Hand-over note: soft-serve robot kiosk, after the visit

The customer builds catering equipment and sells to vending operators in malls and cinemas. They want an unattended ice cream vending robot kiosk. People order on a screen, watch the robot make the serving, and take it out by hand. Volume is 200 a year, at a middle price: cost matters, but a stopped machine costs the operator more.

What it must do:
- Two flavours and a twist of both, three sauces, three dry toppings.
- Hold 20 L of mix and 280 cups between visits.
- Use the operators' paper cup: 200 ml, rim 84 mm, foot 62 mm, 60 mm high, 7 mm more per nested cup. A filled serving weighs up to 0.3 kg and stands about 120 mm high.
- In a rush, freeze the mix for the next serving within 40 s.

Where it stands:
- Indoors, back to a wall, both sides open, on a pitch 1.2 m wide and 1.4 m deep under a 2.4 m ceiling.
- No more than 500 kg empty. Staff roll it into place.
- One 230 V, 16 A socket, 2500 W at most.

People:
- Children will put their hands in. Nobody may reach moving machinery from outside.
- The serving is handed out between 0.65 and 1.1 m above the floor.
- One attendant cleans it. Everything loose that touches mix must come out for washing without tools.

Given: the operators' software runs on a 21.5-inch open-frame touchscreen, active area 476 x 268 mm, with VESA 100 holes in its back. Payment is by phone.

The maker's trade is sheet metal and welding, with a small machine shop. There is money for a few small moulds and none for large ones. Edges of big panels are finished by hand, so keep that work short.

# The design

**One upright cup, four places**

The cup is fetched, filled, topped and handed out. It never tips, so the robot needs heading, reach, height and a wrist that keeps the cup level: four axes. The load is 0.3 kg.

The four places spread over 671 mm across, 343 mm front to back and 119 mm in height. A gantry would need open rails of those strokes, within reach of splashed syrup, and its beams would cross the customer's view. A small jointed arm keeps its bearings closed and is the better show. It stands on a deck 545 mm up, behind a 670 mm square window. The freezer is behind it, cups are on the right, toppings and hatch on the left.

**Arm torque, joint by joint**

The links are 180 and 170 mm long, with 155 mm from wrist to cup: 505 mm in all. The farthest station, the toppings, needs 463 mm.

I estimate 1.2 kg for the upper link with the elbow drive, 0.9 kg for the forearm with the wrist drive, and 0.2 kg for the fork. With each mass put at its far end and the arm level:
- Shoulder: 9.81 x (1.2 x 0.18 + 0.9 x 0.35 + 0.5 x 0.505) = 7.7 N m. The axis is rated at 8. Starting upward, 60 deg/s in 0.3 s adds 0.28 kg m² x 3.5 rad/s² = 1.0 N m. That makes 8.7 for a moment: over the rating, but far below the 20 that the 30:1 gearbox carries.
- Elbow: 9.81 x (0.9 x 0.17 + 0.5 x 0.325) = 3.1 N m, or 3.4 when it starts as fast itself, against 4. The 50:1 gearbox carries 7.
- Wrist: 9.81 x 0.5 x 0.155 = 0.8 N m, with the elbow's unit again, so there is one spare to stock.
- Base: only inertia. About 0.3 kg m² brought to 90 deg/s in 0.3 s takes 1.6 N m against 4. A 20:1 gearbox and an 80:24 belt give 67:1.

Two 6005 bearings, 127 mm apart, carry the base. A 9 N m overturning moment puts about 71 N on each. The belt pulls with 4 / 0.038 = 105 N plus its tension, mostly on the lower one. Both loads are small for that size. All four motors have brakes and absolute encoders, so a power cut neither drops the arm nor loses its pose.

The links are flat 8 mm 6061 plates, milled. The cup hangs by its taper in a 76 mm fork. With the cup set down, the fork drops to 17 mm above the floor, where the cup measures at most 69 mm, and draws back: its mouth is 72 mm wide. No gripper is needed.

**280 cups without a tower**

One stack of 280 would stand 60 + 279 x 7 = 2013 mm, taller than the cabinet. A 500 mm tube takes 63 cups. Four tubes hold 252, so there are five, on a turret, for 315.

To part one cup from a nested stack, something must enter a 7 mm pitch, hold the stack and push the lowest cup off. Solenoid fingers would need timing. Four helical cams round the rim do all three steps in one turn, driven by one ring gear. Their blade thickens from 1.2 to 7.5 mm. Such shapes are printed in PA12; at 800 cams a year a mould isn't worth its risk.

**Two barrels and their heat**

Two flavours need two barrels. Each is 94 mm in bore and 310 mm long, about 2 L, under a hopper for 12 L. Mix runs down by gravity. An air pump would whip it lighter, but would be one more thing to strip every day.

Firm ice cream takes about 26 N m at 180 rpm, or 26 x 18.85 = 490 W, all of it heat in the mix. The gear motor is rated at 36 N m. Counting only the 12 mm circle inside the shaft's flats, the shear stress at that torque is 16 x 36,000 / (3.14 x 12³) = 106 MPa. Soft 304 yields in shear at about 120, and the real section is larger. The motor's 54 N m peak would put 159 MPa on that circle, though. Before release the true section must be worked out for it, with fatigue, or the inverter's torque capped.

I estimate that the condensing unit moves 1490 W with both barrels freezing. Less 980 W from the beaters, 510 W remain. A serving of 15 kJ, about 0.1 kg of mix, then takes 29 s.

The supply sees 1050 + 2 x 620 + 115 = 2405 W. While the arm moves, only one barrel may firm up.

The condenser has a closed bay at the bottom. Air enters the left side and leaves on the right, since the back faces a wall.

**Three spouts that come off by hand**

Three pistons of nominal 22 mm slide in one acrylic block. The outer two open one barrel each. The middle one opens both, and its H-shaped seal keeps the flavours apart while shut. A 25 mm stroke, less 0.4 mm of play in the yoke, just opens the ports fully. At 0.5 bar the mix pushes with 380 mm² x 0.05 = 19 N; the actuators give 200 N, the rest being for seals and stiff ice cream.

Each piston's head sits in a yoke that is open to the front. Four hand nuts release the block, pistons and all. The beaters then pull out forward.

**A hatch that can't trap a hand**

A hinged flap would let a hand through to the arm. A sliding shutter carries a wing that rises with it and closes the pickup box's arm side. The shutter only rests on its lifting nut, so it closes with its own 11 N. It moves only while a light curtain over the whole 150 x 200 mm opening is clear. A sprung bolt locks it shut, and the arm has no power while it is open.

**Cabinet for a sheet-metal shop**

Welded square tube carries the load, 40 mm wide in the base and 30 mm above it, and 1.52 mm steel closes it. A self-supporting shell would need stiffening where the door hangs and the freezer stands. I take the door as 40 kg, with its centre 0.54 m from the hinges: 212 N m over a 1.03 m spacing pulls 206 N at each hinge. The hinges are therefore welded to pads on the post, not to the skin.

Sheet is laser-cut and folded, and the cabinet's 80 mm corners are rolled. Metal that touches mix is 304, with coved hopper corners. Only the arm's three ABS covers are moulded, from two small moulds, which asks for 1 degree of draft on their walls. The large outer panels have their edges broken by 0.3 mm; most round holes are left square for studs and screws.

Drives, gearboxes, condensing unit, pumps, canisters, touchscreen and safety switches are bought.

**Leads, building and service**

Leads run outside the arm in conduit, one loop per joint. Split fittings let the plugs pass, and at elbow and wrist the motors' sockets lie straight below the fittings.

The cabinet is welded and painted first. The condensing unit goes in from the open rear; later it can be changed through a 745 x 400 mm opening in the rear panel. The freezer is built on a bench and slid in from the front, followed by toppings, cups, the arm, door, rear panel and header.

**Check against the brief**

- Flavours, sauces, toppings: met, by two barrels with a twist valve, three pumps and three augers.
- Mix and cups: met. The hoppers hold 24 L, of 20 asked. Orders stop at 1.3 L in either one, so 24 - 2.6 = 21.4 L serve if both flavours sell alike, and less if not; 315 cups, of 280.
- Cup and serving: met in size; 120 mm passes the 200 mm hatch.
- Payload 0.3 kg: not shown. Holding at full reach takes 7.7 of 8 N m on estimated masses; the arm's parts must be weighed and the sum repeated. The sag at the cup is to be tested.
- Next serving in 40 s: to be tested; 29 s estimated for 0.1 kg of mix. With 0.2 kg it would take about twice as long, and miss: 30 kJ in 40 s needs 750 W, not 510, and the extra cooling would draw about 240 x 1050 / 1490 = 169 W where 95 are left. Question to the buyer, to be settled before release: is 0.13 kg of mix enough in a rush? At 510 W it freezes in 38 s, but 23 W less cooling makes that 40, so this portion must be tested too.
- Size: met. 1086 of 1200 mm over the hinges, 1263 of 1400 mm over the front sign, under 2175 of 2400 mm high. The rear slots need some of the spare depth as a gap to the wall.
- Mass: 365 kg estimated, to be weighed. It rolls on four castors.
- Power: 2405 W and 13 A by calculation, to be measured.
- Hatch height: met, 765 to 965 mm within 650 to 1100.
- Hands: to be tested. A slit of 14 to 26 mm stays above the raised wing, so that no finger is crushed under the box's roof, and a hand that stops the wing halfway fits over it. Safety there rests on the arm having no power. The guard switch senses the shutter up to 8 mm away and starts 2.8 mm from it, so the arm is cut off after 8 - 2.8 = 5.2 mm of lift. A test must show that the arm stands still before a child's finger can reach it, and that the rising wing pinches nothing.
- Washing without tools: met. Two knurled hand screws hold the star plate under the spouts, where hex screws would need a key. They run in stainless inserts bonded into the block, since threads cut in acrylic wear out with daily washing.
- Touchscreen: met. Its 476 x 268 mm show through a 478 x 270 mm opening, and the VESA 100 holes carry the computer.
- Payment by phone: the computer has 4G for it, to be tried with the operators' software.
- Price: not costed. Quotes are needed, and a target from the buyer.
- Stoppages: the wear parts' lives have yet to be worked out.

Weak spots:
- The screen starts 1.35 m up, too high for a seated customer. If the buyer must serve one, which is to be asked, it has to come down.
- The arm's stops allow poses that would hit window or freezer; only the controller forbids them. The drivers need torque and speed limits at which a hit can't break the 5 mm glass, still to be worked out.
- The castors' feet stand 20 mm off the floor as drawn. How they screw down to park the kiosk must be settled with the supplier.
- The screen's surround is unlit.

design.py (build123d, millimetres) builds the pieces and their assembly, and ends with product, the parts list, where each made piece names the folder of its shop programs. Its other words: bodies: what moves as one, the first standing still; joins: how the copies of a body hold; joints: a tree, each at 0 in the pose drawn; after: joints that move first; holds_by: the pair that keeps a setting, or hand, or load; lifts_off: kept on by its weight, or free to be pulled out; stops: copies that meet at the end of a range; couples: gears, screws, belts and cables; cables: drawn only; order: each copy with the way it comes from, and how far; show: about six seconds of the product at work; comes_out: pulls right out; in_place: wound, tied or threaded where it sits; carries: the load of its use; yearly: how many are made in a year; spec: the ratings, loads, sizes and flows of such a product; turn: leaves its place by turning; drives: what moves each axis; tools: tool points with their payload; unit: two parts of one bought reducer or screw. Part 1 of 7:

FILE: design.py
"""Soft-serve ice cream kiosk with a four-axis cup arm."""
import math
from collections import Counter
from functools import cache

from build123d import *


# ---- Stock and standard parts
LINER, LIGHT, SHEET, HEAVY, PLATE, SLAB, THICK, BEAM = 0.91, 1.21, 1.52, 1.9, 3.04, 4.76, 6.35, 9.53
PITCH = {3: 0.5, 4: 0.7, 5: 0.8, 6: 1, 8: 1.25, 12: 1.5, 20: 1.5}
CLEAR = {3: 3.4, 4: 4.5, 5: 5.5, 6: 6.6, 8: 9}
LOOSE = {3: 4, 4: 5}  # clearance holes where plastic grows against metal, or folded pieces meet
PILOT = 3.3  # for tapping screws 4.2
EDGE_BREAK = 0.3  # on cut edges that a hand meets
CAP_HEAD = {3: (5.5, 2.5), 4: (7, 3), 5: (8.5, 4), 6: (10, 5), 8: (13, 6)}  # ISO 4762: head, key
BUTTON_HEAD = {3: (5.7, 1.65, 2), 4: (7.6, 2.2, 2.5), 5: (9.5, 2.75, 3)}  # ISO 7380: head, height, key
FLANGE_NUT = {4: (7, 10, 4.6), 6: (10, 14.2, 6)}  # DIN 6923: flats, flange, height
SPRING_PIN = (2.5, 16)  # ISO 8752
M5_WASHER = (5.3, 20)  # shaft end washer: bore, outside
FLAT_SENSOR, FLAT_SCREWS, SENSOR_BOSS = (30, 16, 11), ((-10, 0), (10, 0)), (7, 8)  # its lead leaves by the boss
X, Y, Z = Vector(1, 0, 0), Vector(0, 1, 0), Vector(0, 0, 1)
CUT = Mode.SUBTRACT

# ---- Cabinet
HALF, BOTTOM, TOP, CORNER = 535, 120, 1710, 80
DOOR_DEEP, FRONT, DEPTH, REAR_BOX = 55, 58, 1110, 130
BACK = DEPTH - SHEET
SHELL_IN = HALF - SHEET
BASE_TUBE, TUBE, TUBE_WALL, LIGHT_WALL = 40, 30, 2, 1.5
POST_OUT = SHELL_IN - LINER
POST_IN = POST_OUT - TUBE
POST_X = POST_OUT - TUBE / 2
MAG_POST, BULKHEAD = 290, 610
POST_Y = (FRONT, MAG_POST, BULKHEAD, BACK - TUBE)
BASE_Z = BOTTOM + BEAM
BASE_TOP = BASE_Z + BASE_TUBE
FLOOR = BASE_TOP + SHEET
SHOULDER_Z = TOP - CORNER
DECK, SHELF = 545, 660
FRONT_CASTOR, REAR_CASTOR = (330, 108), (487, 930)
CASTOR_HOLES, CASTOR_PLATE, CASTOR_TRAIL, CASTOR_SWIVEL, WHEEL = 70, 7, 82, (-52, -52, -90, -90), 75
BASE_RAIL_Y = (FRONT + BASE_TUBE / 2, 630, REAR_CASTOR[1], BACK - BASE_TUBE / 2)
FREEZER_RAIL_Y = (537, 1015)
BAND = (15, 75, 772)  # wall stiffener: depth, height, level
VENT = (805, 395)
VENT_SLOT, VENT_PITCH, VENT_COUNT = (64, 6), (78, 14.5), (5, 23)
REAR_SCREW_Z = (300, 900, 1500)
BULKHEAD_OPENING = (280, 655, 1500)
BULKHEAD_WAYS = ((440, 1560), (440, 880), (-391, 1110), (320, 470))  # cable holes
BAY_ROOF, BAY_WAY, COOLER_WAY, PIPE_WAY = SHELF - TUBE, (335, 1068), (-335, 1068), (0, 1055)  # the condenser's bay and the holes in its roof
RAIL_HOLES, CLEAT, CLEAT_Y = (100, 236), (56, 26), 350
LAMP_SCREWS, LAMP_Z, SWITCH_AT, SWITCH_SCREWS, SWITCH_HIGH, SWITCH_GAP = 290, 1655, (-380, 1677), 15, 18, 4
STOP_AT, SERVICE_KEY_AT, STOP_SCREWS = (-391, 1420), (-391, 1320), 42
TRAY_AT, TRAY_SIZE = (0, 483), (325, 176)  # GN 1/3
DRAIN_X, WASTE_CAN, CONDENSER_AT = 110, (200, 150, 300), (-260, 825)
WASTE_Y, PAN_DRAIN, HOSE_WAY, WASTE_SWITCH_AT = TRAY_AT[1] + WASTE_CAN[1] / 5, (DRAIN_X, PIPE_WAY[1]), (DRAIN_X, 490), (60, 400)
DECK_GLAND = (273, 127)
CORD_GLAND, CORD, EARTH_STUD = (400, 260), 9, (300, 1048)
DOOR_EARTH, FLOOR_EARTH, PANEL_EARTH, HOOD_EARTH, FREEZER_EARTH = (470, 240), (440, 120), (330, 1150), (330, 1200), (190, 870)
DUCT_Y, DUCT_Z, DUCT_GAP = (BULKHEAD + TUBE, 1000), (FLOOR + 36, 562), 8.5  # the air filter stands in the gap
SERVICE_HALF, SERVICE_SPAN, SERVICE_SCREWS = 170, (745, 908), [(x, z) for x in (-180, 180) for z in (765, 870)]
BAY_OPENING, BAY_LAP = ((-495, 250), (200, 600)), (10, 22)  # the condensing unit is reached, and comes out, through the rear panel
BAY_SCREWS = [(x, z) for x in (-480, -240, 0, 235) for z in (BAY_OPENING[1][0] - 12, BAY_OPENING[1][1] + 12)]
REAR_SLOT, REAR_SLOT_PITCH, REAR_VENT_Z = (60, 5), (80, 16), 1590

# ---- Door
WINDOW_AT, WINDOW, GLASS, GLASS_THICK, REVEAL = (116, 915), 670, 694, 5, 8
REBATE, GLASS_BED, GLASS_SQUEEZE = 700, 2, 0.3
BEAD_LONG, BEAD_STUDS, BEAD_FOOT = 660, (-260, 0, 260), 18
SCREEN_AT, SCREEN, SURROUND, SURROUND_THICK = (207, 1481), (478, 270), (544, 328), 10  # a 21.5 inch screen's active area is 476 x 268
SURROUND_SCREWS, SCREEN_STUDS, SCREEN_BACK, VESA = (440, 308), (544, 200), 42, 100
TOUCH_GLASS, TOUCH_SPAN, SCREEN_GASKET = (496, 290), (2.5, 6), (6, 1.5)  # the glass stands behind the door's sheet
HATCH_AT, HATCH = (-376, 865), (150, 200)
HATCH_PLATE, HATCH_SPAN = (240, 12), (715, 1205)
HATCH_BACK = SHEET + HATCH_PLATE[1]
GUIDE_X, GUIDE_FROM, GUIDE_STUDS, BOX_STUDS = 110, 765, (800, 985, 1170), (55, 732)
PICKUP_FLOOR, PICKUP_ROOF, PICKUP_FRONT, PICKUP_BACK, PICKUP_X = 757, 975, 22, 208, (HATCH_AT[0] - 80, HATCH_AT[0] + 87)
PICKUP_WALL, PICKUP_SENSOR_AT, GUARD_SWITCH_AT = PICKUP_X[0] - 4, (135, 790), (HATCH_AT[0] + 44, 51)
PICKUP_CEILING, BOX_POST_X, BOX_POST_WIDE, GUIDE_BACK = PICKUP_ROOF - PLATE, HATCH_AT[0] + 82, 24, HATCH_BACK + 7
BOLT_CASE, BOLT_X, BOLT_SCREWS = (26, 55, 30), HATCH_AT[0] - 71, ((0, 23), (0, 47))  # the shutter's lock
BOLT_D, BOLT_HIGH, BOLT_OUT, BOLT_TRAVEL = 8, 14, 14, 10
SHUTTER_WIDE, SHUTTER_TOP, SHUTTER_TRAVEL, LEAD_Y, LEAD_LONG, LEAD = 200, 990, 210, 42, 235, 8
SHUTTER_Y, SOFT_EDGE, LEAD_NUT, LEAD_FLANGE = HATCH_BACK + 0.24, 6, 15, 4.5
LIFTER_TOP = SHUTTER_TOP - SHEET - LEAD_FLANGE
SHUTTER_MOTOR_Z = LIFTER_TOP + LEAD_NUT + SHUTTER_TRAVEL + 2
SHUTTER_PLAY = SHUTTER_MOTOR_Z - PLATE - 3 - SHUTTER_TOP  # up to the heads of the motor's screws
WING_X, WING_Z, WING_STILE, WING_PLAY, WING_EDGE = PICKUP_X[1] + 1.5, (549, 736), (60, 960), 1.5, (12, 118)
LOCK_AT, KEEPER_Y = (-399, 648), FRONT + 3
LOCK_SCREWS, LUG_X = ((0, -34), (0, 34)), 440
LOCK_CAM_Y = KEEPER_Y + SLAB + 0.2
LOCK_CAM_BACK = LOCK_CAM_Y + SLAB
KEEPER_RAMP, KEEPER_LEAN = 34, 15
SPEAKER_AT, SPEAKER_HOLES, SOUND_HOLE = (118, 477), 53, 3.5
STIFFENER, STIFFENER_Z = 20, (530, 1303)
DOOR_SEAL, SEAL_SQUEEZE, LEDGE = (15, 10), 2.8, 17
LEDGE_Y = FRONT + SEAL_SQUEEZE - DOOR_SEAL[1] - SHEET
HAND_SENSOR, HAND_SENSOR_AT, HAND_SCREWS, HAND_BOSS, BOX_GUSSETS = (7, 16, 212), (29, HATCH_AT[1]), 77, 50, 42
HINGE_D, HINGE_Z = 16, (400, 1430)
HINGE_AT = (HALF + HINGE_D / 2, (DOOR_DEEP + FRONT) / 2)
HINGE_PAD, STILE, STILE_SPAN = (2.4, TUBE, 60), (STIFFENER, 40), (350, 1500)  # what backs the hinges on the post and in the door
PAD_Z = [z - 22 for z in HINGE_Z]
LINER_PLUG = (505, 740)

# ---- Signs: outlines as corner points, each corner rounded
SIGN_BODY, SIGN_FACE, SIGN_FLOOR = 20, 3, 3
BOARD_Y, BOARD_THICK, BOARD_HALF, BOARD_TOP, ARCH_HALF, ARCH_TOP = 92, 10, 400, 1932, 262, 2014
ANGLE, ANGLE_HALF, ANGLE_SCREWS, ANGLE_STUDS = 40, 380, [(x, 22) for x in (-340, 0, 340)], [(x, 24) for x in (-310, 310)]
BEAR_AT, SUNDAE_AT, RAINBOW_AT = (355, 1860), (8, 2040), (5, 300)
BEAR = [(-134, 86), (-122, 106), (-99, 116), (-82, 110), (-67, 97), (-40, 109), (-39, 124), (-22, 134), (-2, 133), (-5, 117), (16, 116), (23, 137), (49, 147), (76, 137),
        (95, 108), (80, 78), (102, 31), (79, -16), (45, -30), (52, -83), (75, -74), (85, -97), (66, -128), (10, -109), (-18, -102), (-34, -117), (-53, -96), (-31, -70),
        (-58, -72), (-75, -58), (-53, -40), (-92, -21), (-97, 32), (-127, 42), (-139, 70)]
BEAR_POCKET = [(-75, 0), (-70, 90), (60, 95), (80, 10), (28, -22), (35, -92), (-20, -85), (-20, -25)]
SUNDAE = [(-116, -20), (-103, -21), (-104, 3), (-86, 33), (-69, 46), (-67, 64), (-42, 97), (-26, 105), (-24, 124), (-4, 134), (14, 127), (-2, 113), (3, 97), (37, 78),
          (55, 60), (59, 40), (88, 33), (100, 9), (97, -26), (117, -22), (106, -46), (98, -84), (94, -95), (-90, -95), (-95, -84), (-104, -48)]
SUNDAE_POCKET = [(-80, -80), (-88, -5), (-20, 90), (80, 5), (85, -80)]
RAINBOW = [(-297, -62), (-280, -27), (-254, -23), (-243, 15), (-202, 11), (-172, 72), (-118, 124), (-60, 149), (-27, 153), (-15, 168), (0, 157), (50, 155), (112, 129),
           (172, 74), (208, 3), (240, 10), (268, -29), (298, -62), (288, -100), (247, -117), (219, -97), (205, -130), (172, -141), (143, -121), (105, -133), (70, -121),
           (20, -134), (-42, -120), (-90, -133), (-144, -121), (-180, -136), (-211, -99), (-257, -109), (-288, -94)]
RAINBOW_POCKET = [(-200, -95), (-185, 20), (-100, 120), (95, 125), (190, 15), (200, -95)]
RAINBOW_SCREWS = ((-250, -65), (250, -65))
PLAQUES, PLAQUE_Z, PLAQUE_HIGH = ((-88, 300, 5), (165, 146, 3)), 1834, 76  # middle, length, lobes
LED_WAY, LED_WAY_AT, HEADER_WAY = 8, -40, (-100, 162)

# ---- Arm
ARM_AT, HEADING = (92, 160), 58
POSE = (113, -109, 41)  # shoulder from level, elbow and wrist from straight
BASE_RANGE, SHOULDER_RANGE, ELBOW_RANGE, WRIST_RANGE, OVERRUN = (-35, 235), (0, 130), (-150, 5), (-90, 90), 4
UPPER_ARM, FOREARM, FORK_REACH = 180, 170, 155
LINK, LINK_GAP, LINK_TIP, UPPER_ROOT, SMALL_ROOT = 8, 2, 26, 22, 17
SHOULDER_SIDE, SHOULDER_HIGH = 62, 94
ARM_OFFSET = SHOULDER_SIDE + 3 * (LINK + LINK_GAP) + LINK / 2
FOOT, FOOT_FLANGE, FOOT_SCREWS = (140, 160, 22), (168, 3), (154, 100)
HOUSING_D, HOUSING_FLANGE, HOUSING_END, HOUSING_RING, MOTOR_PLATE_RING = 66, (92, 8), -125, 79, 56.5
BEARING, UPPER_BEARING = (25, 47, 12), 2  # 6005
SPINDLE_RING, SPIGOT, KEY, KEY_Z = 35, 20, (8, 7, 16), HOUSING_END - 14  # key to DIN 6885
BELT_PITCH, BELT_WIDE, BELT_CENTRES, TEETH = 3, 15, 73.1, (80, 24)  # HTD 3M, 312 long
PULLEY_TOP, PULLEY_WIDE, PULLEY_FLANGE, PULLEY_SCREW_Z = HOUSING_END - 9, BELT_WIDE + 1.3, 1.2, HOUSING_END - 6.9
BELT_Z, PULLEY_END = PULLEY_TOP - PULLEY_FLANGE - PULLEY_WIDE / 2, PULLEY_TOP - 2 * PULLEY_FLANGE - PULLEY_WIDE
SPINDLE_END = PULLEY_END + 1
BELT_SLOTS = (-5, 2)  # how far the motor slides to take the belt and to tension it
TABLE_Z, TABLE_THICK, TABLE_D = 26, 10, 114
BOX_HALF, BOX_TAIL, BOX_TOP, COVER_WALL, DRAFT = 44, -113, 125, 2, 1
BOX_IN = BOX_HALF - COVER_WALL - 0.2
TABLE_MID = TABLE_Z + TABLE_THICK / 2
TABLE_SCREWS, TABLE_PINS = (-27, -9, 9, 27), (-36, 36)
BOX_SCREWS = ((46, TABLE_MID), (-66, TABLE_MID), (SHOULDER_SIDE + LINK / 2, 70))
BOX_GLANDS = ((-14, -93, 20), (21, -95, 12))
BOX_NOTCH = (43.5, 41.5, TABLE_Z + TABLE_THICK + 0.5)  # half its length at the rim and at its top, and its top
PIN, PIN_SEAT, BASE_STOP, BASE_STOP_ANGLE, BIG_STOP, SMALL_STOP = 4, 3.98, 51.5, 10, 31, 21.5  # hardened ISO 8734 dowels as hard stops
BIG_DRIVE = dict(d=56, long=50, shaft=14, key=(5, 9.3), pilot=35, ring=47, screw=4, end=5, ratio=30, adapter=(56.4, 8))
SMALL_DRIVE = dict(d=42, long=42, shaft=8, key=(3, 5.4), pilot=22, ring=32, screw=3, end=4, ratio=50, adapter=(43, 12))
BIG_HUB = dict(d=42, high=12, spigot=24, ring=33, screw=4, count=4)
SMALL_HUB = dict(d=32, high=10, spigot=16, ring=24, screw=3, count=3)
POD, POD_SPAN, POD_SCREWS, POD_GLANDS, POD_RIBS = 55, (29, 106), (37, 78), 12, 3.8
STEM, STEM_END, FORK_IN, FORK_OUT, FORK_MOUTH, FORK_SCREWS, SENSOR_SCREWS, SENSOR_SIDE = 6, 103, 76, 98, 146, (82, 96), (97, 107), 12
NEMA17, NEMA17_HOLES, NEMA17_PILOT, NEMA23, NEMA23_HOLES, NEMA23_PILOT = 42.3, 31, 22, 56.4, 47.14, 38.1
BASE_DRIVE = dict(d=42, long=42, shaft=8, out=24, pilot=NEMA23_PILOT, flange=8, ratio=20, adapter=(43, 12))
BIG_MOTOR = dict(long=56, iron=(8, 48), holes=NEMA23_HOLES, screw=5, pilot=NEMA23_PILOT, shaft=8, out=21, rotor=36)
SMALL_MOTOR = dict(long=41, iron=(6, 19), stator=25, encoder=9, holes=NEMA17_HOLES, screw=3, pilot=NEMA17_PILOT, shaft=5, out=16, rotor=22)  # a short stator and its brake
MOTOR_SOCKET = SMALL_MOTOR["long"] + SMALL_MOTOR["encoder"] - 6
END_WASHERS, GUARD_SPAN, GUARD_HALF, GUARD_DEEP = (4, 3, 2.5), (-46, 102), 46, 39

# ---- Freezer
FREEZER_HALF, FREEZER_FRONT, FREEZER_BACK, FREEZER_TOP, FREEZER_POST = 250, 525, 1085, 1165, 40
PANEL_HALF = FREEZER_HALF - FREEZER_POST
RUNNER, RUNNER_X, FREEZER_BOLTS, PLATE_WINDOW = (25, 50), 200, 262, ((-170, 170), (630, 1000))
RUNNER_Z = SHELF + PLATE
FREEZER_FLOOR = RUNNER_Z + RUNNER[1] + HEAVY
FREEZER_ROOF = FREEZER_TOP - SHEET
PIPE_COLLAR, PAN_SPIGOT, PAN_RIM, PAN_BACK = (34, 1.5), (12, 1, 30), 25, 1080  # the floor behind the drive plate is a pan
ACTUATOR_WAY, LEAD_DUCT, DRIVE_TOP, DRIVE_WAY = 938, (28, 1.5), 912, (0, 757)
BARREL_X, BARREL_Z, BARREL_D, BARREL_WALL, BARREL_END, DRIVE_Y = 65, 848, 100, 3, 835, 850  # 2 L each
HONING, END_SOCKET, END_BOSS, MOTOR_PILOT, DRIVE_BACK = 0.4, (106, 4), 70, 60, DRIVE_Y + THICK
COIL_TUBE, COIL_WALL, COIL_FROM, COIL_TURNS, COIL_PITCH = 8, 1.2, 545, 17, 14
COIL_END = COIL_FROM + COIL_TURNS * COIL_PITCH + COIL_TUBE
BEATER_BAR, BEATER_SHAFT, BEATER_NOSE, BEATER_TAIL, BEATER_FLATS, BEATER_DRIVE, COLLAR_Z = 18, 16, 514, 885, 12, 22, 288
BEATER_FLOAT, BELLOWS_FREE, BELLOWS_LOSS = (0.5, 0.8), 22, 1.8  # the beater's play toward the door and toward the motor; its seal
BUSH, BUSH_FLANGE = (12, 14, 12), (20, 1)  # bore, outside, length
FLIGHTS, FLIGHT_R, FLIGHT_FROM, FLIGHT_STEP, FLIGHT_LEAN = 8, 46, 21, 36, 21  # half turns of a right-hand screw of pitch 72
BAR_R, BAR_SPAN, BAR_TAB, BLADE_SPAN, BLADE_RAKE = (30, 43), (1.5, 271.5), 12, (7.2, 265.8), 15
BLADE = [(30.2, 0.1), (45.5, 0.1), (45.7, 10.5), (39, 6.1), (30.2, 6.1)]  # foot, heel, edge and throat, from the barrel's axis
GEARMOTOR_HOLES = 92
HOPPER, HOPPER_X, HOPPER_Y, FEED_Y, FEED_D = (200, 330, 210), 104, 710, 806, 24  # 12 L each
HOPPER_BEND, HOPPER_COVE, HOPPER_FLANGE, HOPPER_RIM, LID_HIGH, LID_SKIRT = 10, 6, 12, 8, 18, 6  # inner radii, then heights
HOPPER_FLOOR = FREEZER_TOP + HOPPER_RIM - HOPPER[2]
LID, FEED_TUBE, FEED_SEAT, FEED_RING, FEED_RING_Z = (HOPPER[0] + 6, HOPPER[1] + 6), (20, 3, 225), 30, (17, 2), 24
ORIFICE, ORIFICE_HIGH = 4, 5  # passes 7 ml/s of mix under 50 mm of head
RUNS, RUN_PITCH, RUN_Y, RUN_Z, FOAM_BACK, FILL_Z = 4, 44, (595, 845), 1000, 915, 1080  # the coils on the hoppers' walls, and the foam
RUN_X, RUN_TOP = (-2 * HOPPER_X, 0, 2 * HOPPER_X), RUN_Z + (RUNS - 1) * RUN_PITCH
SOLENOID_AT, SOLENOID_SCREWS, CAPILLARY = ((-160, 755), (160, 755), (-170, 850)), 22, 2.5  # left barrel, right barrel, hoppers
PROBE_D, PROBE_Z = 12, HOPPER_FLOOR + 22  # the mix is low when 1.3 L are left
BARREL_PROBE, PROBE_RING, PROBE_ANGLE, PROBE_BLOCK, PROBE_BLOCK_Y = (6, 55), 68, 15, 24, (797, 829)  # under each barrel, behind its coil
HEAD_FLANGE, HEAD_BLOCK, HEAD_SPAN, HAND_NUTS = (290, 20), (180, 70), (780, 916), (256, 102)
VALVE_X, VALVE_Y, PISTON_D, PISTON_SPAN, VALVE_TRAVEL, BORE_LEAD = (-50, 0, 50), 478, 22, (HEAD_SPAN[0] + 0.5, 945), 25, 1.5
SIDE_PORT, TWIST_PORT = (14, BARREL_X, 808, 795), (10, 40, 826, 792)  # bore, x and z of the mouth, z at the valve
PISTON_RINGS, PISTON_HEAD, PISTON_NECK, STAR_SCREWS, STAR_INSERT, GASKET = (5, 55), 6, (12, 7), 78, (6, 8), (103, 3)
TWIST_RINGS, TWIST_SEAL, BAR_GROOVE = (PISTON_RINGS[0], 30), (18, 2), 2.4  # the middle piston's H-seal: its rings' levels, their bore and cord
TWIST_FLATS, FLAT_CORNER, FLAT_RELIEF = 12.5, 1.8, 2  # its flats run out into a groove under the head
YOKE, YOKE_BRIDGE, YOKE_PLAY, ROD_END = (34, 21), 9, 0.4, (PISTON_SPAN[1] + 1, 14)
HEAD_SWITCH, HEAD_SWITCH_AT, HEAD_SWITCH_STUDS, HEAD_MAGNET = (36, 13, 26), (-105, 932), 11, (10, 6)
SHELF_WAY = (110, 508)  # the actuators' cables pass their shelf here
ACTUATOR_Z, COVER_FRONT, COVER_BOTTOM, COVER_SCREW_Y, COVER_SCREW_Z = 1003, 390, 953, (465, 510), 1028

# ---- Condensing unit, R290, with a low-temperature compressor
COOLER_W = 420  # frame width, across the air
COOLER_D = 460  # frame depth, along the air
COOLER_H = 330  # height
COOLER_HX = 390  # between the mounting holes across the air
COOLER_HY = 400  # between the mounting holes along the air
COOLER_HOLE = 8.5  # mounting hole
COOLER_FAN = 254  # fan diameter
COOLER_POT_A = 235  # compressor pot across the air
COOLER_POT_B = 180  # compressor pot along the air
COOLER_POT_H = 240  # compressor pot's height
COOLER_BOX_Z = 36 + 0.62 * COOLER_POT_H  # the terminal box
COOLER_PIPE_Z = (80, 120, 150)  # liquid, hot gas and suction
COOLER_SUCTION = 9.5  # suction tube
COOLER_LIQUID = 6.4  # liquid tube
COOLER_STUDS = [(CONDENSER_AT[0] + u * COOLER_HY / 2, CONDENSER_AT[1] + v * COOLER_HX / 2) for u in (-1, 1) for v in (-1, 1)]
FINS_X, FILTER_THICK, FILTER_Y, FILTER_Z = CONDENSER_AT[0] - COOLER_D / 2 + 8, 7, (BULKHEAD, 1002), (FLOOR + 20, FLOOR + COOLER_H + 4)
FILTER_X = FINS_X - DUCT_GAP / 2

# ---- Cup magazine, about its own axis from the top of its bracket
MAG_AT, MAG_Z, MAG_D, MAG_FLOOR = (372, 434), 910, 286, 17
TUBES, TUBE_RING, DROP_ANGLE, CUP_TUBE, CUP_TUBE_WALL, CUP_TUBE_LONG = 5, 92, 224, 92, 2.5, 500
TURRET_THICK, TURRET_Z, TURRET_PINS, TURRET_MOTOR_ANGLE = 8, MAG_FLOOR + 0.3, 20, 30
BRACKET_X, BRACKET_BACK, BRACKET_HIGH, BRACKET_SCREWS = (225, 500), 520, 60, ((455, 872), (484, 885))
BRACKET_FOOT, REAR_GUSSET_X = MAG_Z - BRACKET_HIGH, FREEZER_HALF + 5  # the freezer slides in past the rear gusset
BASE_SCREWS = ((100, -40), (-30, 60))
CUP_RIM, CUP_BODY, CUP_FOOT, CUP_HIGH, CUP_PITCH, THROAT = 84, 80, 62, 60, 7, 86
STACKS = (24, 38)
INDEX_RING, INDEX_ANGLE, INDEX_D = 125, DROP_ANGLE + 1.5 * 360 / TUBES, 6
MODULE, RING_TEETH, CAM_TEETH, PINION_TEETH = 1, 96, 20, 32
CAM_RING, PINION_RING, PILLAR_RING, PILLARS = MODULE * (RING_TEETH + CAM_TEETH) / 2, MODULE * (RING_TEETH + PINION_TEETH) / 2, 62, (135, 315, 225)
SEPARATOR_FLOOR, GEAR_SPAN, BLADE_TOP, SEPARATOR_ROOF, CAM_R = (-57, -52), (-51.8, -39.4), -29, -19, 17.5
CAM_SHELF, CAM_BLADE, BLADE_THICK, BLADE_ENTRY = (200, 320), (280, 550), (1.2, 7.5), 0.8  # degrees round the cam
WORM_HOLES, WORM_SHAFT_OUT = ((-13, 15), (35, -15), (-13, -15), (35, 15)), 15

# ---- Toppings and sauces
TOPPING_X, TOPPING_SPAN, TOPPING_FRONT, TOPPING_WALL, TOPPING_Z, AUGER_HIGH = (-459, -391, -323), (-496, -286), 400, 550, 950, 25
CANISTER_SCREW, FUNNEL_STUDS = 470, [(x, TOPPING_Z - 18) for x in (-486, -296)]
FUNNEL_X, FUNNEL_Y, FUNNEL_Z, FUNNEL_SPOUT = (-476, -308), (360, TOPPING_FRONT), (790, TOPPING_Z - 3), 36
FUNNEL_OUT = (FUNNEL_X[1] - FUNNEL_SPOUT / 2, sum(FUNNEL_Y) / 2)
SAUCE_Y, SAUCE_CAN, NOZZLE, PUMP_Z, PUMP_SCREWS = 477, (62, 86, 215), (6, 1), 768, 25
NOZZLES = [(FUNNEL_X[1] + NOZZLE[0] / 2, FUNNEL_OUT[1] + y) for y in (-10, 0, 10)]

# ---- Electrics, on the back of the rear panel
TRAY_HALF, TRAY_SPAN, TRAY_STUDS, REAR_WAYS = 300, (920, 1460), (570, 510), ((-335, 900), (335, 900))
TRAY_Z = sum(TRAY_SPAN) / 2
TRAY_GAP = 1.6
TRAY_FACE = DEPTH + TRAY_GAP + SLAB
HOOD_HALF, HOOD_SPAN, HOOD_SCREWS = 380, (700, 1520), 300
SUPPLY_24, SUPPLY_12, FILTER, DRIVER, INVERTER = (215, 115, 30), (129, 97, 30), (60, 45, 30), (110, 34, 75), (150, 72, 110)
SUPPLY_24_AT, SUPPLY_12_AT, FILTER_AT = (-140, 1370), (75, 1370), (220, 1370)
DRIVER_AT, INVERTER_AT = [(-250 + 50 * k, 1220) for k in range(4)], [(-230, 1040), (-130, 1040)]
RAIL_AT, RAIL_LONG = (115, 1015), 360  # DIN rail 35
BREAKER_AT, SHORT_RAIL, BREAKER_LIFT = (260, 1110), 70, 50  # on posts, so that its toggle shows in the hood
LOOP_AT = (-25, 1105)  # the 24 V safety loops have a block and a rail of their own, away from the mains
DIN_DEVICES = {"Breaker": (36, 85, 74, 2), "Loop terminals": (48, 60, 45, 8), "Freezer module": (72, 85, 60, 10), "Terminals": (90, 60, 45, 12), "Compressor relay": (18, 80, 65, 2),
               "Contactor": (45, 80, 75, 4), "Arm contactor": (45, 80, 75, 4), "Valve buffer": (50, 85, 75, 2)}  # wide, tall, deep, poles
SHORT_RAILS = {"Breaker": "Breaker rail", "Loop terminals": "Loop rail"}
RAIL_ROW = [name for name in DIN_DEVICES if name not in SHORT_RAILS]
LOOP_WAYS = ("stop", "head switch", "door switch", "service key", "coil", "guard switch", "arm coil", "guard signal")
BOARD_AT, BOARD, BOARD_HOLES, BOARD_SPACER = (125, 1210), (190, 130, 1.6), (180, 120), 10
BOARD_POSTS, EAR = 28, 7  # two more spacers stand on the middle line
OUTPUTS = ("contactor", "arm contactor", "turret", "separator", "auger 1", "auger 2", "auger 3", "pump 1", "pump 2", "pump 3", "shutter bolt")
STEPPERS, INPUTS = ("valve 1", "valve 2", "valve 3", "shutter"), ("cup", "hand", "door", "turret index", "separator count", "drive power")
PLUGS = {**{name: (15 * k - 75, -56) for k, name in enumerate(OUTPUTS)}, **{name: (26 * k - 10, 56) for k, name in enumerate(STEPPERS)},
         **{name: (87, 28 - 13 * k) for k, name in enumerate(INPUTS)}, "supply": (-70, 56), "logic supply": (-87, 27), "computer bus": (-87, 8), "drive bus": (-87, -14)}


# ================================================================ Features
def pairs(size, at=(0, 0)):
    """The four corners of a hole pattern."""
    return [(at[0] + i * size[0] / 2, at[1] + k * size[1] / 2) for i, k in ((-1, -1), (1, 1), (1, -1), (-1, 1))]


def polar(radius, angle):
    return radius * math.cos(math.radians(angle)), radius * math.sin(math.radians(angle))


def ring(diameter, count, first=0):
    return [polar(diameter / 2, first + k * 360 / count) for k in range(count)]


def span(middle, size):
    return middle - size / 2, middle + size / 2


def plane(way, at):
    """The sketch plane square to an axis. Its coordinates are y, z for X; x, z for Y; x, y for Z."""
    return Plane.YZ.offset(at) if way == X else Plane.XZ.offset(-at) if way == Y else Plane.XY.offset(at)


def outline(points, radii=0):
    """A polygon with rounded corners."""
    points = [Vector(p) for p in points]
    radii = radii if isinstance(radii, (list, tuple)) else [radii] * len(points)
    edges, ends = [], []
    for k, (p, r) in enumerate(zip(points, radii)):
        a, b = (points[k - 1] - p).normalized(), (points[(k + 1) % len(points)] - p).normalized()
        half = math.radians(a.get_angle(b)) / 2
        run = r / math.tan(half) if r else 0
        ends.append((p + a * run, p + b * run))
        if r:
            edges.append(Edge.make_three_point_arc(p + a * run, p + (a + b).normalized() * (r / math.sin(half) - r), p + b * run))
    edges += [Edge.make_line(ends[k - 1][1], e[0]) for k, e in enumerate(ends) if (ends[k - 1][1] - e[0]).length > 1e-6]
    face = Face(Wire(edges))
    return face if face.normal_at().Z > 0 else -face


def figure(points):
    """A free outline: outer corners are rounded as far as their sides allow, notches stay crisp."""
    points, radii = [Vector(p) for p in points], []
    turn = sum(points[k - 1].cross(p).Z for k, p in enumerate(points))
    for k, p in enumerate(points):
        a, b = points[k - 1] - p, points[(k + 1) % len(points)] - p
        full = 0.45 * min(a.length, b.length) * math.tan(math.radians(a.get_angle(b)) / 2)
        radii.append(full if b.cross(a).Z * turn > 0 else min(full, 6))
    return outline(points, radii)


def oblong(u, v, radii=0):
    return outline([(u[0], v[0]), (u[1], v[0]), (u[1], v[1]), (u[0], v[1])], radii)


def prism(way, face, between, mode=Mode.ADD):
    """Extrudes a flat shape along an axis, between two levels."""
    with BuildSketch(plane(way, between[0])) as sketch:
        add(face)
    extrude(sketch.sketch, amount=between[1] - between[0], dir=way, mode=mode)


def block(x, y, z, mode=Mode.ADD):
    with Locations((sum(x) / 2, sum(y) / 2, sum(z) / 2)):
        Box(abs(x[1] - x[0]), abs(y[1] - y[0]), abs(z[1] - z[0]), mode=mode)


def rounds(way, centres, d, between, mode=Mode.ADD):
    """Cylinders along an axis."""
    with Locations(*[plane(way, sum(between) / 2).location * Pos(c) for c in centres]):
        Cylinder(d / 2, abs(between[1] - between[0]), mode=mode)


def holes(way, centres, d, between):
    rounds(way, centres, d, between, CUT)


def tapped(way, centres, d, face, depth):
    """Blind threads from a face; depth counts along the axis. The core hole runs three pitches further."""
    holes(way, centres, d, (face, face + depth))
    holes(way, centres, round(d - PITCH[d], 1), (face, face + depth + math.copysign(3 * PITCH[d], depth)))


def folded(way, path, between, t=SHEET, radii=None):
    """A bent strip, its bends along an axis. The metal lies to the left of the path; radii are the inner ones."""
    path, inner, near, far = [Vector(p) for p in path], [], [], []
    for k, p in enumerate(path):
        a = (p - path[k - 1]).normalized() if k else (path[1] - p).normalized()
        b = (path[k + 1] - p).normalized() if k < len(path) - 1 else a
        inner.append(p + Z.cross(a + b) * (t / (1 + a.dot(b))))
        r, left = radii[k - 1] if radii and 0 < k < len(path) - 1 else t, a.cross(b).Z
        near.append(0 if abs(left) < 1e-6 else r + t * (left > 0))
        far.append(0 if abs(left) < 1e-6 else r + t * (left < 0))
    prism(way, outline(path + inner[::-1], near + far[::-1]), between)


def break_edges(sheet, t=SHEET):
    """Breaks the cut edges of a sheet's outline and openings, on both sides. Round holes are left out, for studs to clinch in."""
    skin = [face for face in sheet.faces() if 2 * face.area / sum(edge.length for edge in face.edges()) > t]
    rims = Counter(edge for face in skin for edge in face.edges() if not edge.is_closed)
    chamfer([edge for edge, count in rims.items() if count == 1], EDGE_BREAK)


def inset(limits, by=2 * SHEET + 0.5):
    """The width of a flange, short of the bends at both its ends."""
    return limits[0] + by, limits[1] - by


def turned(profile, mode=Mode.ADD):
    """Revolves a profile of (diameter, z) about z."""
    with BuildSketch(Plane.XZ) as sketch:
        add(outline([(d / 2, z) for d, z in profile]))
    revolve(sketch.sketch, axis=Axis.Z, mode=mode)


def hexagon(flats, between, mode=Mode.ADD):
    prism(Z, outline(ring(flats / math.cos(math.pi / 6), 6)), between, mode)


def d_shape(d, flat):
    """A shaft's section with a flat toward +x; flat counts from the axis."""
    with BuildSketch() as sketch:
        Circle(d / 2)
        with Locations((flat + d / 2, 0)):
            Rectangle(d, d, mode=CUT)
    return sketch.sketch


def gear(teeth, first=0):
    """Involute teeth at 20 degrees with 0.2 of backlash; one stands at the angle first."""
    pitch, points = MODULE * teeth / 2, []
    base, root = pitch * math.cos(math.radians(20)), pitch - 1.25 * MODULE
    involute = lambda r: math.tan(a := math.acos(min(base / r, 1))) - a
    flank = [(r, math.degrees((math.pi * MODULE / 4 - 0.05) / pitch + involute(pitch) - involute(r))) for r in (root, pitch - 0.45 * MODULE, pitch + 0.25 * MODULE, pitch + MODULE)]
    for k in range(teeth):
        middle = first + k * 360 / teeth
        points += [polar(r, middle - a) for r, a in flank] + [polar(r, middle + a) for r, a in flank[::-1]]
    return outline(points)


def tube(w, h, length, wall=TUBE_WALL):
    """Box tube along z from 0."""
    with BuildPart() as part:
        with BuildSketch():
            RectangleRounded(w, h, wall + 1)
            RectangleRounded(w - 2 * wall, h - 2 * wall, 1, mode=CUT)
        extrude(amount=length)
    return part.part


def pipe(d, wall, length):
    """Round tube along z from 0."""
    with BuildPart() as part:
        with BuildSketch():
            Circle(d / 2)
            Circle(d / 2 - wall, mode=CUT)
        extrude(amount=length)
    return part.part


# ================================================================ Standard parts
@cache
def make_cap_screw(d, length):
    head, key = CAP_HEAD[d]
    with BuildPart() as part:
        turned([(0, -length), (0.77 * d, -length), (d, 0.12 * d - length), (d, 0), (head, 0), (head, 0.9 * d), (0.9 * head, d), (0, d)])
        hexagon(key, (0.45 * d, d), CUT)
    return part.part


@cache
def make_button_screw(d, length):
    head, high, key = BUTTON_HEAD[d]
    with BuildPart() as part:
        turned([(0, -length), (0.77 * d, -length), (d, 0.12 * d - length), (d, 0), (head, 0), (head, 0.15 * high), (0.88 * head, 0.45 * high), (0.45 * head, high), (0, high)])
        hexagon(key, (0.4 * high, high), CUT)
    return part.part


@cache
def make_tapping_screw(length):
    with BuildPart() as part:
        turned([(0, -length), (0.9, -length), (4.2, 3.4 - length), (4.2, 0), (8, 0), (8, 2), (5.2, 3.4), (0, 3.4)])
        block((-2, 2), (-0.4, 0.4), (2, 4), CUT)
        block((-0.4, 0.4), (-2, 2), (2, 4), CUT)
    return part.part


def make_hex_bolt():
    with BuildPart() as part:
        rounds(Z, [(0, 0)], 8, (-16, 0))
        hexagon(13, (0, 5.3))
    return part.part


def make_set_screw(d, length):
    with BuildPart() as part:
        rounds(Z, [(0, 0)], d, (-length, 0))
        hexagon(d / 2, (-d / 2, 0), CUT)
    return part.part


def make_stud(d, length):
    """Self-clinching stud: its head lies flush in the sheet's far face, at z = 0."""
    with BuildPart() as part:
        turned([(0, 0), (d, 0), (d, length - 0.1 * d), (0.8 * d, length), (0, length)])
    return part.part


def make_weld_stud(d, length):
    with BuildPart() as part:
        turned([(0, 0), (d + 1, 0), (d + 1, 1), (d, 1), (d, length), (0, length)])
    return part.part


@cache
def make_flange_nut(d):
    flats, flange, high = FLANGE_NUT[d]
    with BuildPart() as part:
        hexagon(flats, (0, high))
        rounds(Z, [(0, 0)], flange, (0, 1))
        holes(Z, [(0, 0)], d, (0, high))
    return part.part


def make_knurled_nut():
    """DIN 466, M4."""
    with BuildPart() as part:
        turned([(4, 0), (8, 0), (8, 5.2), (16, 5.2), (16, 9.2), (4, 9.2)])
    return part.part


def make_knurled_screw():
    """M4 x 8, turned by hand."""
    with BuildPart() as part:
        turned([(0, -8), (3.1, -8), (4, -7.5), (4, 0), (8, 0), (8, 6), (16, 6), (16, 9.5), (0, 9.5)])
    return part.part


def make_nut():
    """ISO 4032, M4."""
    with BuildPart() as part:
        hexagon(7, (0, 3.2))
        holes(Z, [(0, 0)], 4, (0, 3.2))
    return part.part


def make_dowel(d, length):
    with BuildPart() as part:
        rounds(Z, [(0, 0)], d, (0, length))
        chamfer(part.edges().filter_by(GeomType.CIRCLE), d / 10)
    return part.part


def make_spring_pin():
    """As it sits in its hole, from z = 0 down."""
    d, long = SPRING_PIN
    with BuildPart() as part:
        turned([(0.6 * d, 0), (0.8 * d, 0), (d, -0.5), (d, 0.5 - long), (0.8 * d, -long), (0.6 * d, -long)])
        block(span(0, 0.3), (-d, 0), (-long, 0), CUT)
    return part.part


def make_flat_sensor(boss):
    """It looks along +z. Its lead leaves through the sheet that carries it, or at its +x end."""
    (long, wide, high), (d, out) = FLAT_SENSOR, SENSOR_BOSS
    with BuildPart() as part:
        prism(Z, oblong(span(0, long), span(0, wide), 2), (0, high))
        holes(Z, [(0, 0)], 9, (high - 0.3, high))
        holes(Z, FLAT_SCREWS, 3, (0, 5.5))
        if boss:
            rounds(Z, [(0, 0)], d, (-out, 0))
        else:
            rounds(X, [(0, high / 2)], d, (long / 2, long / 2 + out))
    return part.part


def make_washer(bore, d, thick):
    return pipe(d, (d - bore) / 2, thick)


def make_o_ring(bore, cord):
    with BuildPart() as part:
        Torus((bore + cord) / 2, cord / 2)
    return part.part


def make_fitting(thread):
    """Straight fitting for corrugated conduit; its thread points to -z."""
    flats, high, bore = {20: (25, 32, 15), 12: (16, 16, 9)}[thread]
    with BuildPart() as part:
        turned([(0, -7), (thread, -7), (thread, 0), (flats, 0), (flats, 0.6 * high), (flats + 2, 0.6 * high), (flats + 2, high - 1), (flats, high), (0, high)])
        hexagon(flats + 0.5, (0, 0.2 * high))
        holes(Z, [(0, 0)], bore, (-7, high))
        holes(Z, [(0, 0)], thread + 1.4, (0.3 * high, high))
    return part.part


def make_cord_gland():
    """Its cap is screwed down on the cord."""
    with BuildPart() as part:
        turned([(CORD, -7), (20, -7), (20, 22), (18, 26), (13, 28), (CORD, 28)])
        hexagon(24, (0, 5))
        hexagon(24, (10, 21))
        holes(Z, [(0, 0)], CORD, (-7, 28))
    return part.part


def make_mains_plug():
    """CEE 7/7; the cord enters at z = 0."""
    with BuildPart() as part:
        turned([(0, 0), (13, 0), (16, 18), (37, 34), (37, 55), (0, 55)])
        rounds(Z, [(-9.5, 0), (9.5, 0)], 4.8, (55, 74))
    return part.part


def make_fitting_nut(thread):
    with BuildPart() as part:
        hexagon({20: 24, 12: 15}[thread], (-4, 0))
        holes(Z, [(0, 0)], thread, (-4, 0))
    return part.part


def make_grommet(hole, bore, panel):
    """It sits in a panel that lies from z = 0 down; the tapered lip goes through the hole."""
    flange = hole + min(hole - bore, 8)
    with BuildPart() as part:
        turned([(bore, 2), (flange - 2, 2), (flange, 0), (hole, 0), (hole, -panel), (hole + 2, -panel), (hole - 1, -panel - 2), (bore, -panel - 2)])
    return part.part


def nema(side, between):
    """A length of a stepper's square body."""
    a, b = side / 2, side / 2 - 4.5
    prism(Z, outline([(a, b), (b, a), (-b, a), (-a, b), (-a, -b), (-b, -a), (b, -a), (a, -b)]), between)


def socket(x, y, z):
    """A socket for a lead's plug, sunk into a housing."""
    block(x, y, z, CUT)


def make_worm_motor():
    """Mounting face on z = 0, shaft toward +z, motor toward +x."""
    with BuildPart() as part:
        prism(Z, oblong((-18, 40), (-20, 20), 3), (-33, 0))
        rounds(X, [(0, -16.5)], 31.5, (40, 100))
        rounds(Z, [(0, 0)], 13, (0, 1))
        holes(Z, [(0, 0)], 8.1, (-20, 1))
        holes(Z, WORM_HOLES, 4, (-7, 0))
        socket((94, 100), (-7, 7), (-19, -14))
    return part.part


def make_worm_shaft():
    with BuildPart() as part:
        rounds(Z, [(0, 0)], 8, (-19.9, 3))
        prism(Z, d_shape(8, 3), (3, WORM_SHAFT_OUT))
    return part.part


# ================================================================ Cabinet
def skin(inward=0, bottom=BOTTOM):
    """The cabinet's outline from the front."""
    return oblong((inward - HALF, HALF - inward), (bottom, TOP - inward), (0, 0, CORNER - inward, CORNER - inward))


def make_castor_beam(track, brushed=True):
    with BuildPart() as part:
        prism(Z, oblong((-SHELL_IN, SHELL_IN), (-50, 50), 2), (0, BEAM))
        holes(Z, [p for x in (-track, track) for p in pairs((CASTOR_HOLES, CASTOR_HOLES), (x, 0))], 8, (0, BEAM))
        if brushed:
            break_edges(part, BEAM)
    return part.part


def make_castor_plate():
    under = BOTTOM - CASTOR_PLATE
    with BuildPart() as part:
        prism(Z, oblong((-45, 45), (-45, 45), 8), (under, BOTTOM))
        rounds(Z, [(0, 0)], 76, (under - 12, under))
        rounds(Z, [(0, 0)], 20, (under - 30, under))
        holes(Z, pairs((CASTOR_HOLES, CASTOR_HOLES)), CLEAR[8], (under, BOTTOM))
    return part.part


def make_castor_fork():
    """The cast swivel body round the levelling foot, with the wheel's two cheeks toward +x."""
    top, axle = BOTTOM - CASTOR_PLATE - 12.05, (CASTOR_TRAIL, WHEEL / 2)
    with BuildPart() as part:
        prism(Y, outline([(0, 26), (CASTOR_TRAIL - 30, 26), (CASTOR_TRAIL - 16, 18), (CASTOR_TRAIL + 17, 18), (CASTOR_TRAIL + 17, 52), (52, 86), (0, 86)], [0, 10, 8, 17, 25, 10, 0]), (-29, 29))
        turned([(0, 20), (62, 20), (72, 25), (72, 52), (66, 56), (66, 66), (72, 70), (72, top), (0, top)])
        holes(Y, [axle], WHEEL + 5, (-22.5, 22.5))
        rounds(Y, [axle], 10, (-30, 30))
        holes(Z, [(0, 0)], 20.1, (top - 19, top))
    return part.part


def make_castor_wheel():
    with BuildPart() as part:
        Cylinder(WHEEL / 2, 44)
        fillet(part.edges().filter_by(GeomType.CIRCLE), 5)
        Hole(5.05)
    return part.part


def make_base_side():
    return tube(BASE_TUBE, BASE_TUBE, BACK - FRONT)


def make_base_rail():
    return tube(BASE_TUBE, BASE_TUBE, 2 * (SHELL_IN - BASE_TUBE))


def make_post():
    return tube(TUBE, TUBE, SHOULDER_Z - BASE_TOP)


def make_rear_post():
    with BuildPart() as part:
        add(make_post())
        holes(Y, [(0, z - BASE_TOP) for z in REAR_SCREW_Z], 3.6, (0, TUBE))
    return part.part


def make_cross_rail():
    return tube(TUBE, TUBE, 2 * POST_IN)


def make_freezer_rail():
    with BuildPart() as part:
        add(make_cross_rail())
        holes(X, [(0, POST_IN + x) for x in (-FREEZER_BOLTS, FREEZER_BOLTS)], CLEAR[6], (-TUBE, TUBE))
        holes(X, [(0, POST_IN + x) for x in (-FREEZER_BOLTS, FREEZER_BOLTS)], 22, (0, TUBE))  # the nuts go in from below
    return part.part


def make_side_rail(bay):
    return tube(TUBE, TUBE, POST_Y[bay + 1] - POST_Y[bay] - TUBE)


def make_front_side_rail():
    with BuildPart() as part:
        add(make_side_rail(0))
        holes(Y, [(0, y - FRONT - TUBE) for y in RAIL_HOLES], 6, (-TUBE, 0))
    return part.part


def make_rail_cleat():
    with BuildPart() as part:
        prism(X, oblong(span(0, CLEAT[0]), span(0, CLEAT[1]), 3), (-SLAB, 0))
        holes(X, [(0, 0)], 6, (-SLAB, 0))
    return part.part


def make_wall_band():
    return tube(*BAND[:2], MAG_POST - FRONT - TUBE, LIGHT_WALL)

def make_roof_rib():
    with BuildPart() as part:
        prism(Y, skin(SHEET, SHOULDER_Z - 1), (0, PLATE))
        block((-HALF, HALF), (0, PLATE), (SHOULDER_Z - 1, SHOULDER_Z), CUT)
        holes(Y, [(x, LAMP_Z) for x in (-LAMP_SCREWS, LAMP_SCREWS)] + [(SWITCH_AT[0] + x, SWITCH_AT[1]) for x in (-SWITCH_SCREWS, SWITCH_SCREWS)], 3, (0, PLATE))
        holes(Y, [(x, LAMP_Z) for x in (-440, 440)], 20, (0, PLATE))
    return part.part


def make_floor():
    with BuildPart() as part:
        prism(Z, oblong((1 - POST_IN, POST_IN - 1), (FRONT, BACK), 2), (BASE_TOP, FLOOR))
        holes(Z, COOLER_STUDS + [EARTH_STUD, FLOOR_EARTH], 6, (BASE_TOP, FLOOR))
    return part.part


def make_deck():
    under = (DECK - SHEET, DECK)
    with BuildPart() as part:
        block((-POST_OUT, POST_OUT), (FRONT, BULKHEAD), under)
        for side in (-1, 1):
            for y in POST_Y[:2]:
                block((side * (POST_IN - 1), side * HALF), (y - 1, y + TUBE + 1), under, CUT)
        prism(Z, oblong(span(TRAY_AT[0], TRAY_SIZE[0] - 22), span(TRAY_AT[1], TRAY_SIZE[1] - 22), 12), under, CUT)
        holes(Z, [ARM_AT], HOUSING_D + 4, under)
        holes(Z, pairs(FOOT_SCREWS, ARM_AT), 6, under)
        holes(Z, [DECK_GLAND], 24, under)
    return part.part


def make_arm_pad():
    with BuildPart() as part:
        prism(Z, oblong((-100, 100), (-66, 66), 8), (-THICK, 0))
        holes(Z, [(0, 0)], HOUSING_D + 4, (-THICK, 0))
        holes(Z, pairs(FOOT_SCREWS), 5, (-THICK, 0))
    return part.part


def make_gland_plate():
    with BuildPart() as part:
        prism(Z, oblong((-27, 27), (-27, 27), 3), (0, SLAB))
        holes(Z, [(0, 0)], 20, (0, SLAB))
    return part.part


def make_bulkhead():
    """Below the deck it is the front wall of the condenser's bay."""
    half, low, high = BULKHEAD_OPENING
    wall = (BULKHEAD, BULKHEAD + SHEET)
    with BuildPart() as part:
        folded(Z, [(-POST_IN, BULKHEAD + TUBE - 5), (-POST_IN, BULKHEAD), (POST_IN, BULKHEAD), (POST_IN, BULKHEAD + TUBE - 5)], (FLOOR, SHOULDER_Z))
        prism(Y, oblong((-half, half), (low, high), 4), wall, CUT)
        prism(Y, oblong(span(FILTER_X, FILTER_THICK + 2), (FILTER_Z[0], FILTER_Z[1] + 2)), wall, CUT)
        holes(Y, BULKHEAD_WAYS, 30, wall)
        holes(Y, [HOSE_WAY], 20, wall)
        holes(Y, [WASTE_SWITCH_AT], SENSOR_BOSS[0] + 1, wall)
        holes(Y, [(WASTE_SWITCH_AT[0] + u, WASTE_SWITCH_AT[1]) for u, _ in FLAT_SCREWS], CLEAR[3], wall)
        holes(Y, [(x, PUMP_Z) for x in TOPPING_X], 29, wall)
        holes(Y, [(x + s * PUMP_SCREWS, PUMP_Z) for x in TOPPING_X for s in (-1, 1)] + [(x + s * STOP_SCREWS, z) for x, z in (STOP_AT, SERVICE_KEY_AT) for s in (-1, 1)], PILOT, wall)
    return part.part


def make_bay_roof():
    """It keeps the condenser's hot air from the food: the air crosses the bay from the left vent to the right one."""
    wall = (BAY_ROOF - SHEET, BAY_ROOF)
    with BuildPart() as part:
        prism(Z, oblong(inset((-POST_IN, POST_IN), 0.5), (BULKHEAD + SHEET, BACK - 1)), wall)
        for side in (-1, 1):
            block((side * (POST_IN - 4), side * HALF), (BULKHEAD, BULKHEAD + TUBE - 3), wall, CUT)
        holes(Z, [BAY_WAY], 50, wall)
        holes(Z, [PIPE_WAY], 30, wall)
        holes(Z, [COOLER_WAY, PAN_DRAIN], 20, wall)
        holes(Z, [(s * FREEZER_BOLTS, FREEZER_RAIL_Y[1]) for s in (-1, 1)], 22, wall)  # for the freezer's nuts
        holes(Z, COOLER_STUDS[:1], 20, wall)  # a socket reaches the condensing unit's farthest nut through it
    return part.part


def pad_notch(x, z):
    """Room for a hinge's pad in a sheet's front edge."""
    block(x, (FRONT, FRONT + HINGE_PAD[1] + 0.2), span(z, HINGE_PAD[2] + 0.4), CUT)


def make_liner():
    with BuildPart() as part:
        prism(X, oblong((FRONT, BACK), (DECK + 20, SHOULDER_Z), 2), (0, LINER))
        block((0, LINER), (FRONT, BULKHEAD), (DECK - TUBE, DECK + 30))
        pad_notch((0, LINER), PAD_Z[1])
        holes(X, [LINER_PLUG], 8, (0, LINER))  # for a plug weld to the shell
    return part.part


def make_shell(side, brushed=True):
    """One side wall with half of the roof."""
    with BuildSketch() as vents:
        with Locations(VENT), GridLocations(*VENT_PITCH, *VENT_COUNT):
            SlotOverall(*VENT_SLOT)
    with BuildPart() as part:
        folded(Y, [(0, TOP), (-HALF, TOP), (-HALF, BOTTOM)], (FRONT, BACK), radii=[CORNER - SHEET])
        prism(X, vents.sketch, (-HALF, -SHELL_IN), CUT)
        holes(Z, [(ANGLE_STUDS[0][0], BOARD_Y + BOARD_THICK + ANGLE_STUDS[0][1])], 6, (TOP - SHEET, TOP))
        if side < 0:
            holes(Z, [HEADER_WAY], 20, (TOP - SHEET, TOP))  # for the header's lead
        else:
            mirror(about=Plane.YZ, mode=Mode.REPLACE)
            for z in PAD_Z:
                pad_notch((SHELL_IN, HALF), z)
        if brushed:
            break_edges(part)
    return part.part


def make_air_duct(brushed=True):
    """A pan between the left vent and the condenser's fins, so that the fan can't draw its own hot air."""
    face = FINS_X - DUCT_GAP
    with BuildPart() as part:
        folded(Z, [(-SHELL_IN, DUCT_Y[0]), (face, DUCT_Y[0]), (face, DUCT_Y[1]), (-SHELL_IN, DUCT_Y[1])], inset(DUCT_Z))
        folded(Y, [(-SHELL_IN, DUCT_Z[0]), (face, DUCT_Z[0]), (face, DUCT_Z[1]), (-SHELL_IN, DUCT_Z[1])], inset(DUCT_Y))
        prism(X, oblong(span(CONDENSER_AT[1], COOLER_W - 90), (DUCT_Z[0] + 12, FLOOR + COOLER_H - 5), 4), (face - SHEET, face), CUT)
        if brushed:
            break_edges(part)
    return part.part


def make_air_filter():  # its mesh is left off
    """It stands on the condenser's tray before the fins, and pulls out to the front for washing."""
    x = span(FILTER_X, FILTER_THICK)
    with BuildPart() as part:
        block(x, FILTER_Y, FILTER_Z)
        prism(X, oblong(span(CONDENSER_AT[1], COOLER_W - 90), inset(FILTER_Z, 12), 4), x, CUT)
        block(span(FILTER_X, 20), (FILTER_Y[0] - 2, FILTER_Y[0]), inset(FILTER_Z, -5))
        block(x, (FILTER_Y[0] - 22, FILTER_Y[0]), span(sum(FILTER_Z) / 2, 60))  # grip
    return part.part


def make_upper_gusset():
    low = BRACKET_FOOT
    with BuildPart() as part:
        prism(Y, outline([(398, low - 6), (POST_OUT - 6, low - 6), (POST_OUT - 6, MAG_Z + 26), (BRACKET_X[1] - 6, MAG_Z + 26)], 2), (-PLATE, 0))
        holes(Y, BRACKET_SCREWS, 4.5, (-PLATE, 0))
    return part.part


def make_lower_gusset():
    """The magazine's bracket stands on it with its front skirt."""
    with BuildPart() as part:
        prism(Y, outline([(0, 0), (-138, 0), (-134, -12), (0, -110)], [0, 2, 2, 0]), (0, SLAB))
    return part.part


def make_rear_gusset():
    """It carries the bracket's rear skirt, well past the magazine's middle."""
    reach = POST_IN - REAR_GUSSET_X
    with BuildPart() as part:
        prism(Y, outline([(0, 0), (-reach, 0), (-reach, -12), (-reach / 2, -TUBE), (0, -TUBE)], [0, 2, 2, 20, 0]), span(0, SLAB))
    return part.part


def make_lock_keeper():
    """Its upper half leans toward the door: the cam comes down this ramp and draws the door on to its seal."""
    back, knee, (rise, lean) = KEEPER_Y + SLAB, LOCK_AT[1] + 12, polar(KEEPER_RAMP, KEEPER_LEAN)
    with BuildPart() as part:
        folded(X, [(back, LOCK_AT[1] - 22), (back, knee), (back - lean, knee + rise)], (-POST_IN, LOCK_AT[0] - 24), SLAB)
    return part.part


def make_hinge_pad():
    """Welded on the post, flush with the shell: the door's weight goes from the hinge straight into the frame."""
    with BuildPart() as part:
        Box(*HINGE_PAD)
    return part.part


def make_hinge_half(side):
    """Weld-on lift-off hinge 16 x 100: the lower half (-1) carries the pin."""
    with BuildPart() as part:
        rounds(Z, [(0, 0)], HINGE_D, (0, 50 * side))
        fillet(part.edges().filter_by(GeomType.CIRCLE).sort_by(Axis.Z)[-1 if side > 0 else 0], 4)
        block((-HINGE_D / 2, 3 - HINGE_D / 2), (0, -40 * side), (0, 45 * side))
        if side < 0:
            rounds(Z, [(0, 0)], 9, (0, 36))
        else:
            holes(Z, [(0, 0)], 9.1, (0, 38))
    return part.part


def make_drip_tray():
    (w, d), deep = TRAY_SIZE, 40
    with BuildPart() as part:
        prism(Z, oblong(span(0, w), span(0, d), 18), (0, 2))
        prism(Z, oblong(span(0, w - 24), span(0, d - 24), 14), (-deep, 0))
        prism(Z, oblong(span(0, w - 26), span(0, d - 26), 13), (1 - deep, 2), CUT)
        rounds(Z, [(DRAIN_X, 0)], 14, (-deep - 15, -deep))
        holes(Z, [(DRAIN_X, 0)], 11, (-deep - 15, 0))
    return part.part


def make_can(w, d, h, second_hose=False):
    """A blown container with a capped neck and a hole for a hose."""
    with BuildPart() as part:
        prism(Z, oblong(span(0, w), span(0, d), 12), (0, h - 20))
        rounds(Z, [(0, -d / 5)], 44, (h - 20, h))
        prism(Z, oblong(span(0, w - 3), span(0, d - 3), 10.5), (1.5, h - 21.5), CUT)
        holes(Z, [(0, -d / 5)], 16, (h - 30, h))
        if second_hose:
            holes(Z, [(0, d / 5)], 18, (h - 30, h))
    return part.part


def make_earth_tag():
    with BuildPart() as part:
        rounds(Z, [(0, 0)], 12, (0, 0.8))
        block((0, 12), (-2.5, 2.5), (0, 0.8))
        rounds(X, [(0, 2.8)], 5.5, (10, 22))
        holes(Z, [(0, 0)], 6.4, (0, 1))
    return part.part


def make_lamp():
    with BuildPart() as part:
        prism(X, oblong((-24, 0), (-14, 14), (10, 0, 0, 10)), (10 - LAMP_SCREWS, LAMP_SCREWS - 10))
        block((-LAMP_SCREWS - 8, LAMP_SCREWS + 8), (-3, 0), (-10, 10))
        holes(Y, [(x, 0) for x in (-LAMP_SCREWS, LAMP_SCREWS)], LOOSE[3], (-3, 0))
    return part.part


# ================================================================ Door
BEAD_RING = (REBATE + BEAD_FOOT) / 2
BEAD_STUD_AT = [(WINDOW_AT[0] + u, WINDOW_AT[1] + v) for s in (-1, 1) for t in BEAD_STUDS for u, v in ((s * BEAD_RING, t), (t, s * BEAD_RING))]
GUIDE_STUD_AT, BOX_STUD_AT = [(HATCH_AT[0] + s * GUIDE_X, z) for s in (-1, 1) for z in GUIDE_STUDS], [(HATCH_AT[0] + s * BOX_STUDS[0], BOX_STUDS[1]) for s in (-1, 1)]
HATCH_STUDS, ROOF_STUD_AT = GUIDE_STUD_AT + BOX_STUD_AT, GUIDE_STUD_AT[1]
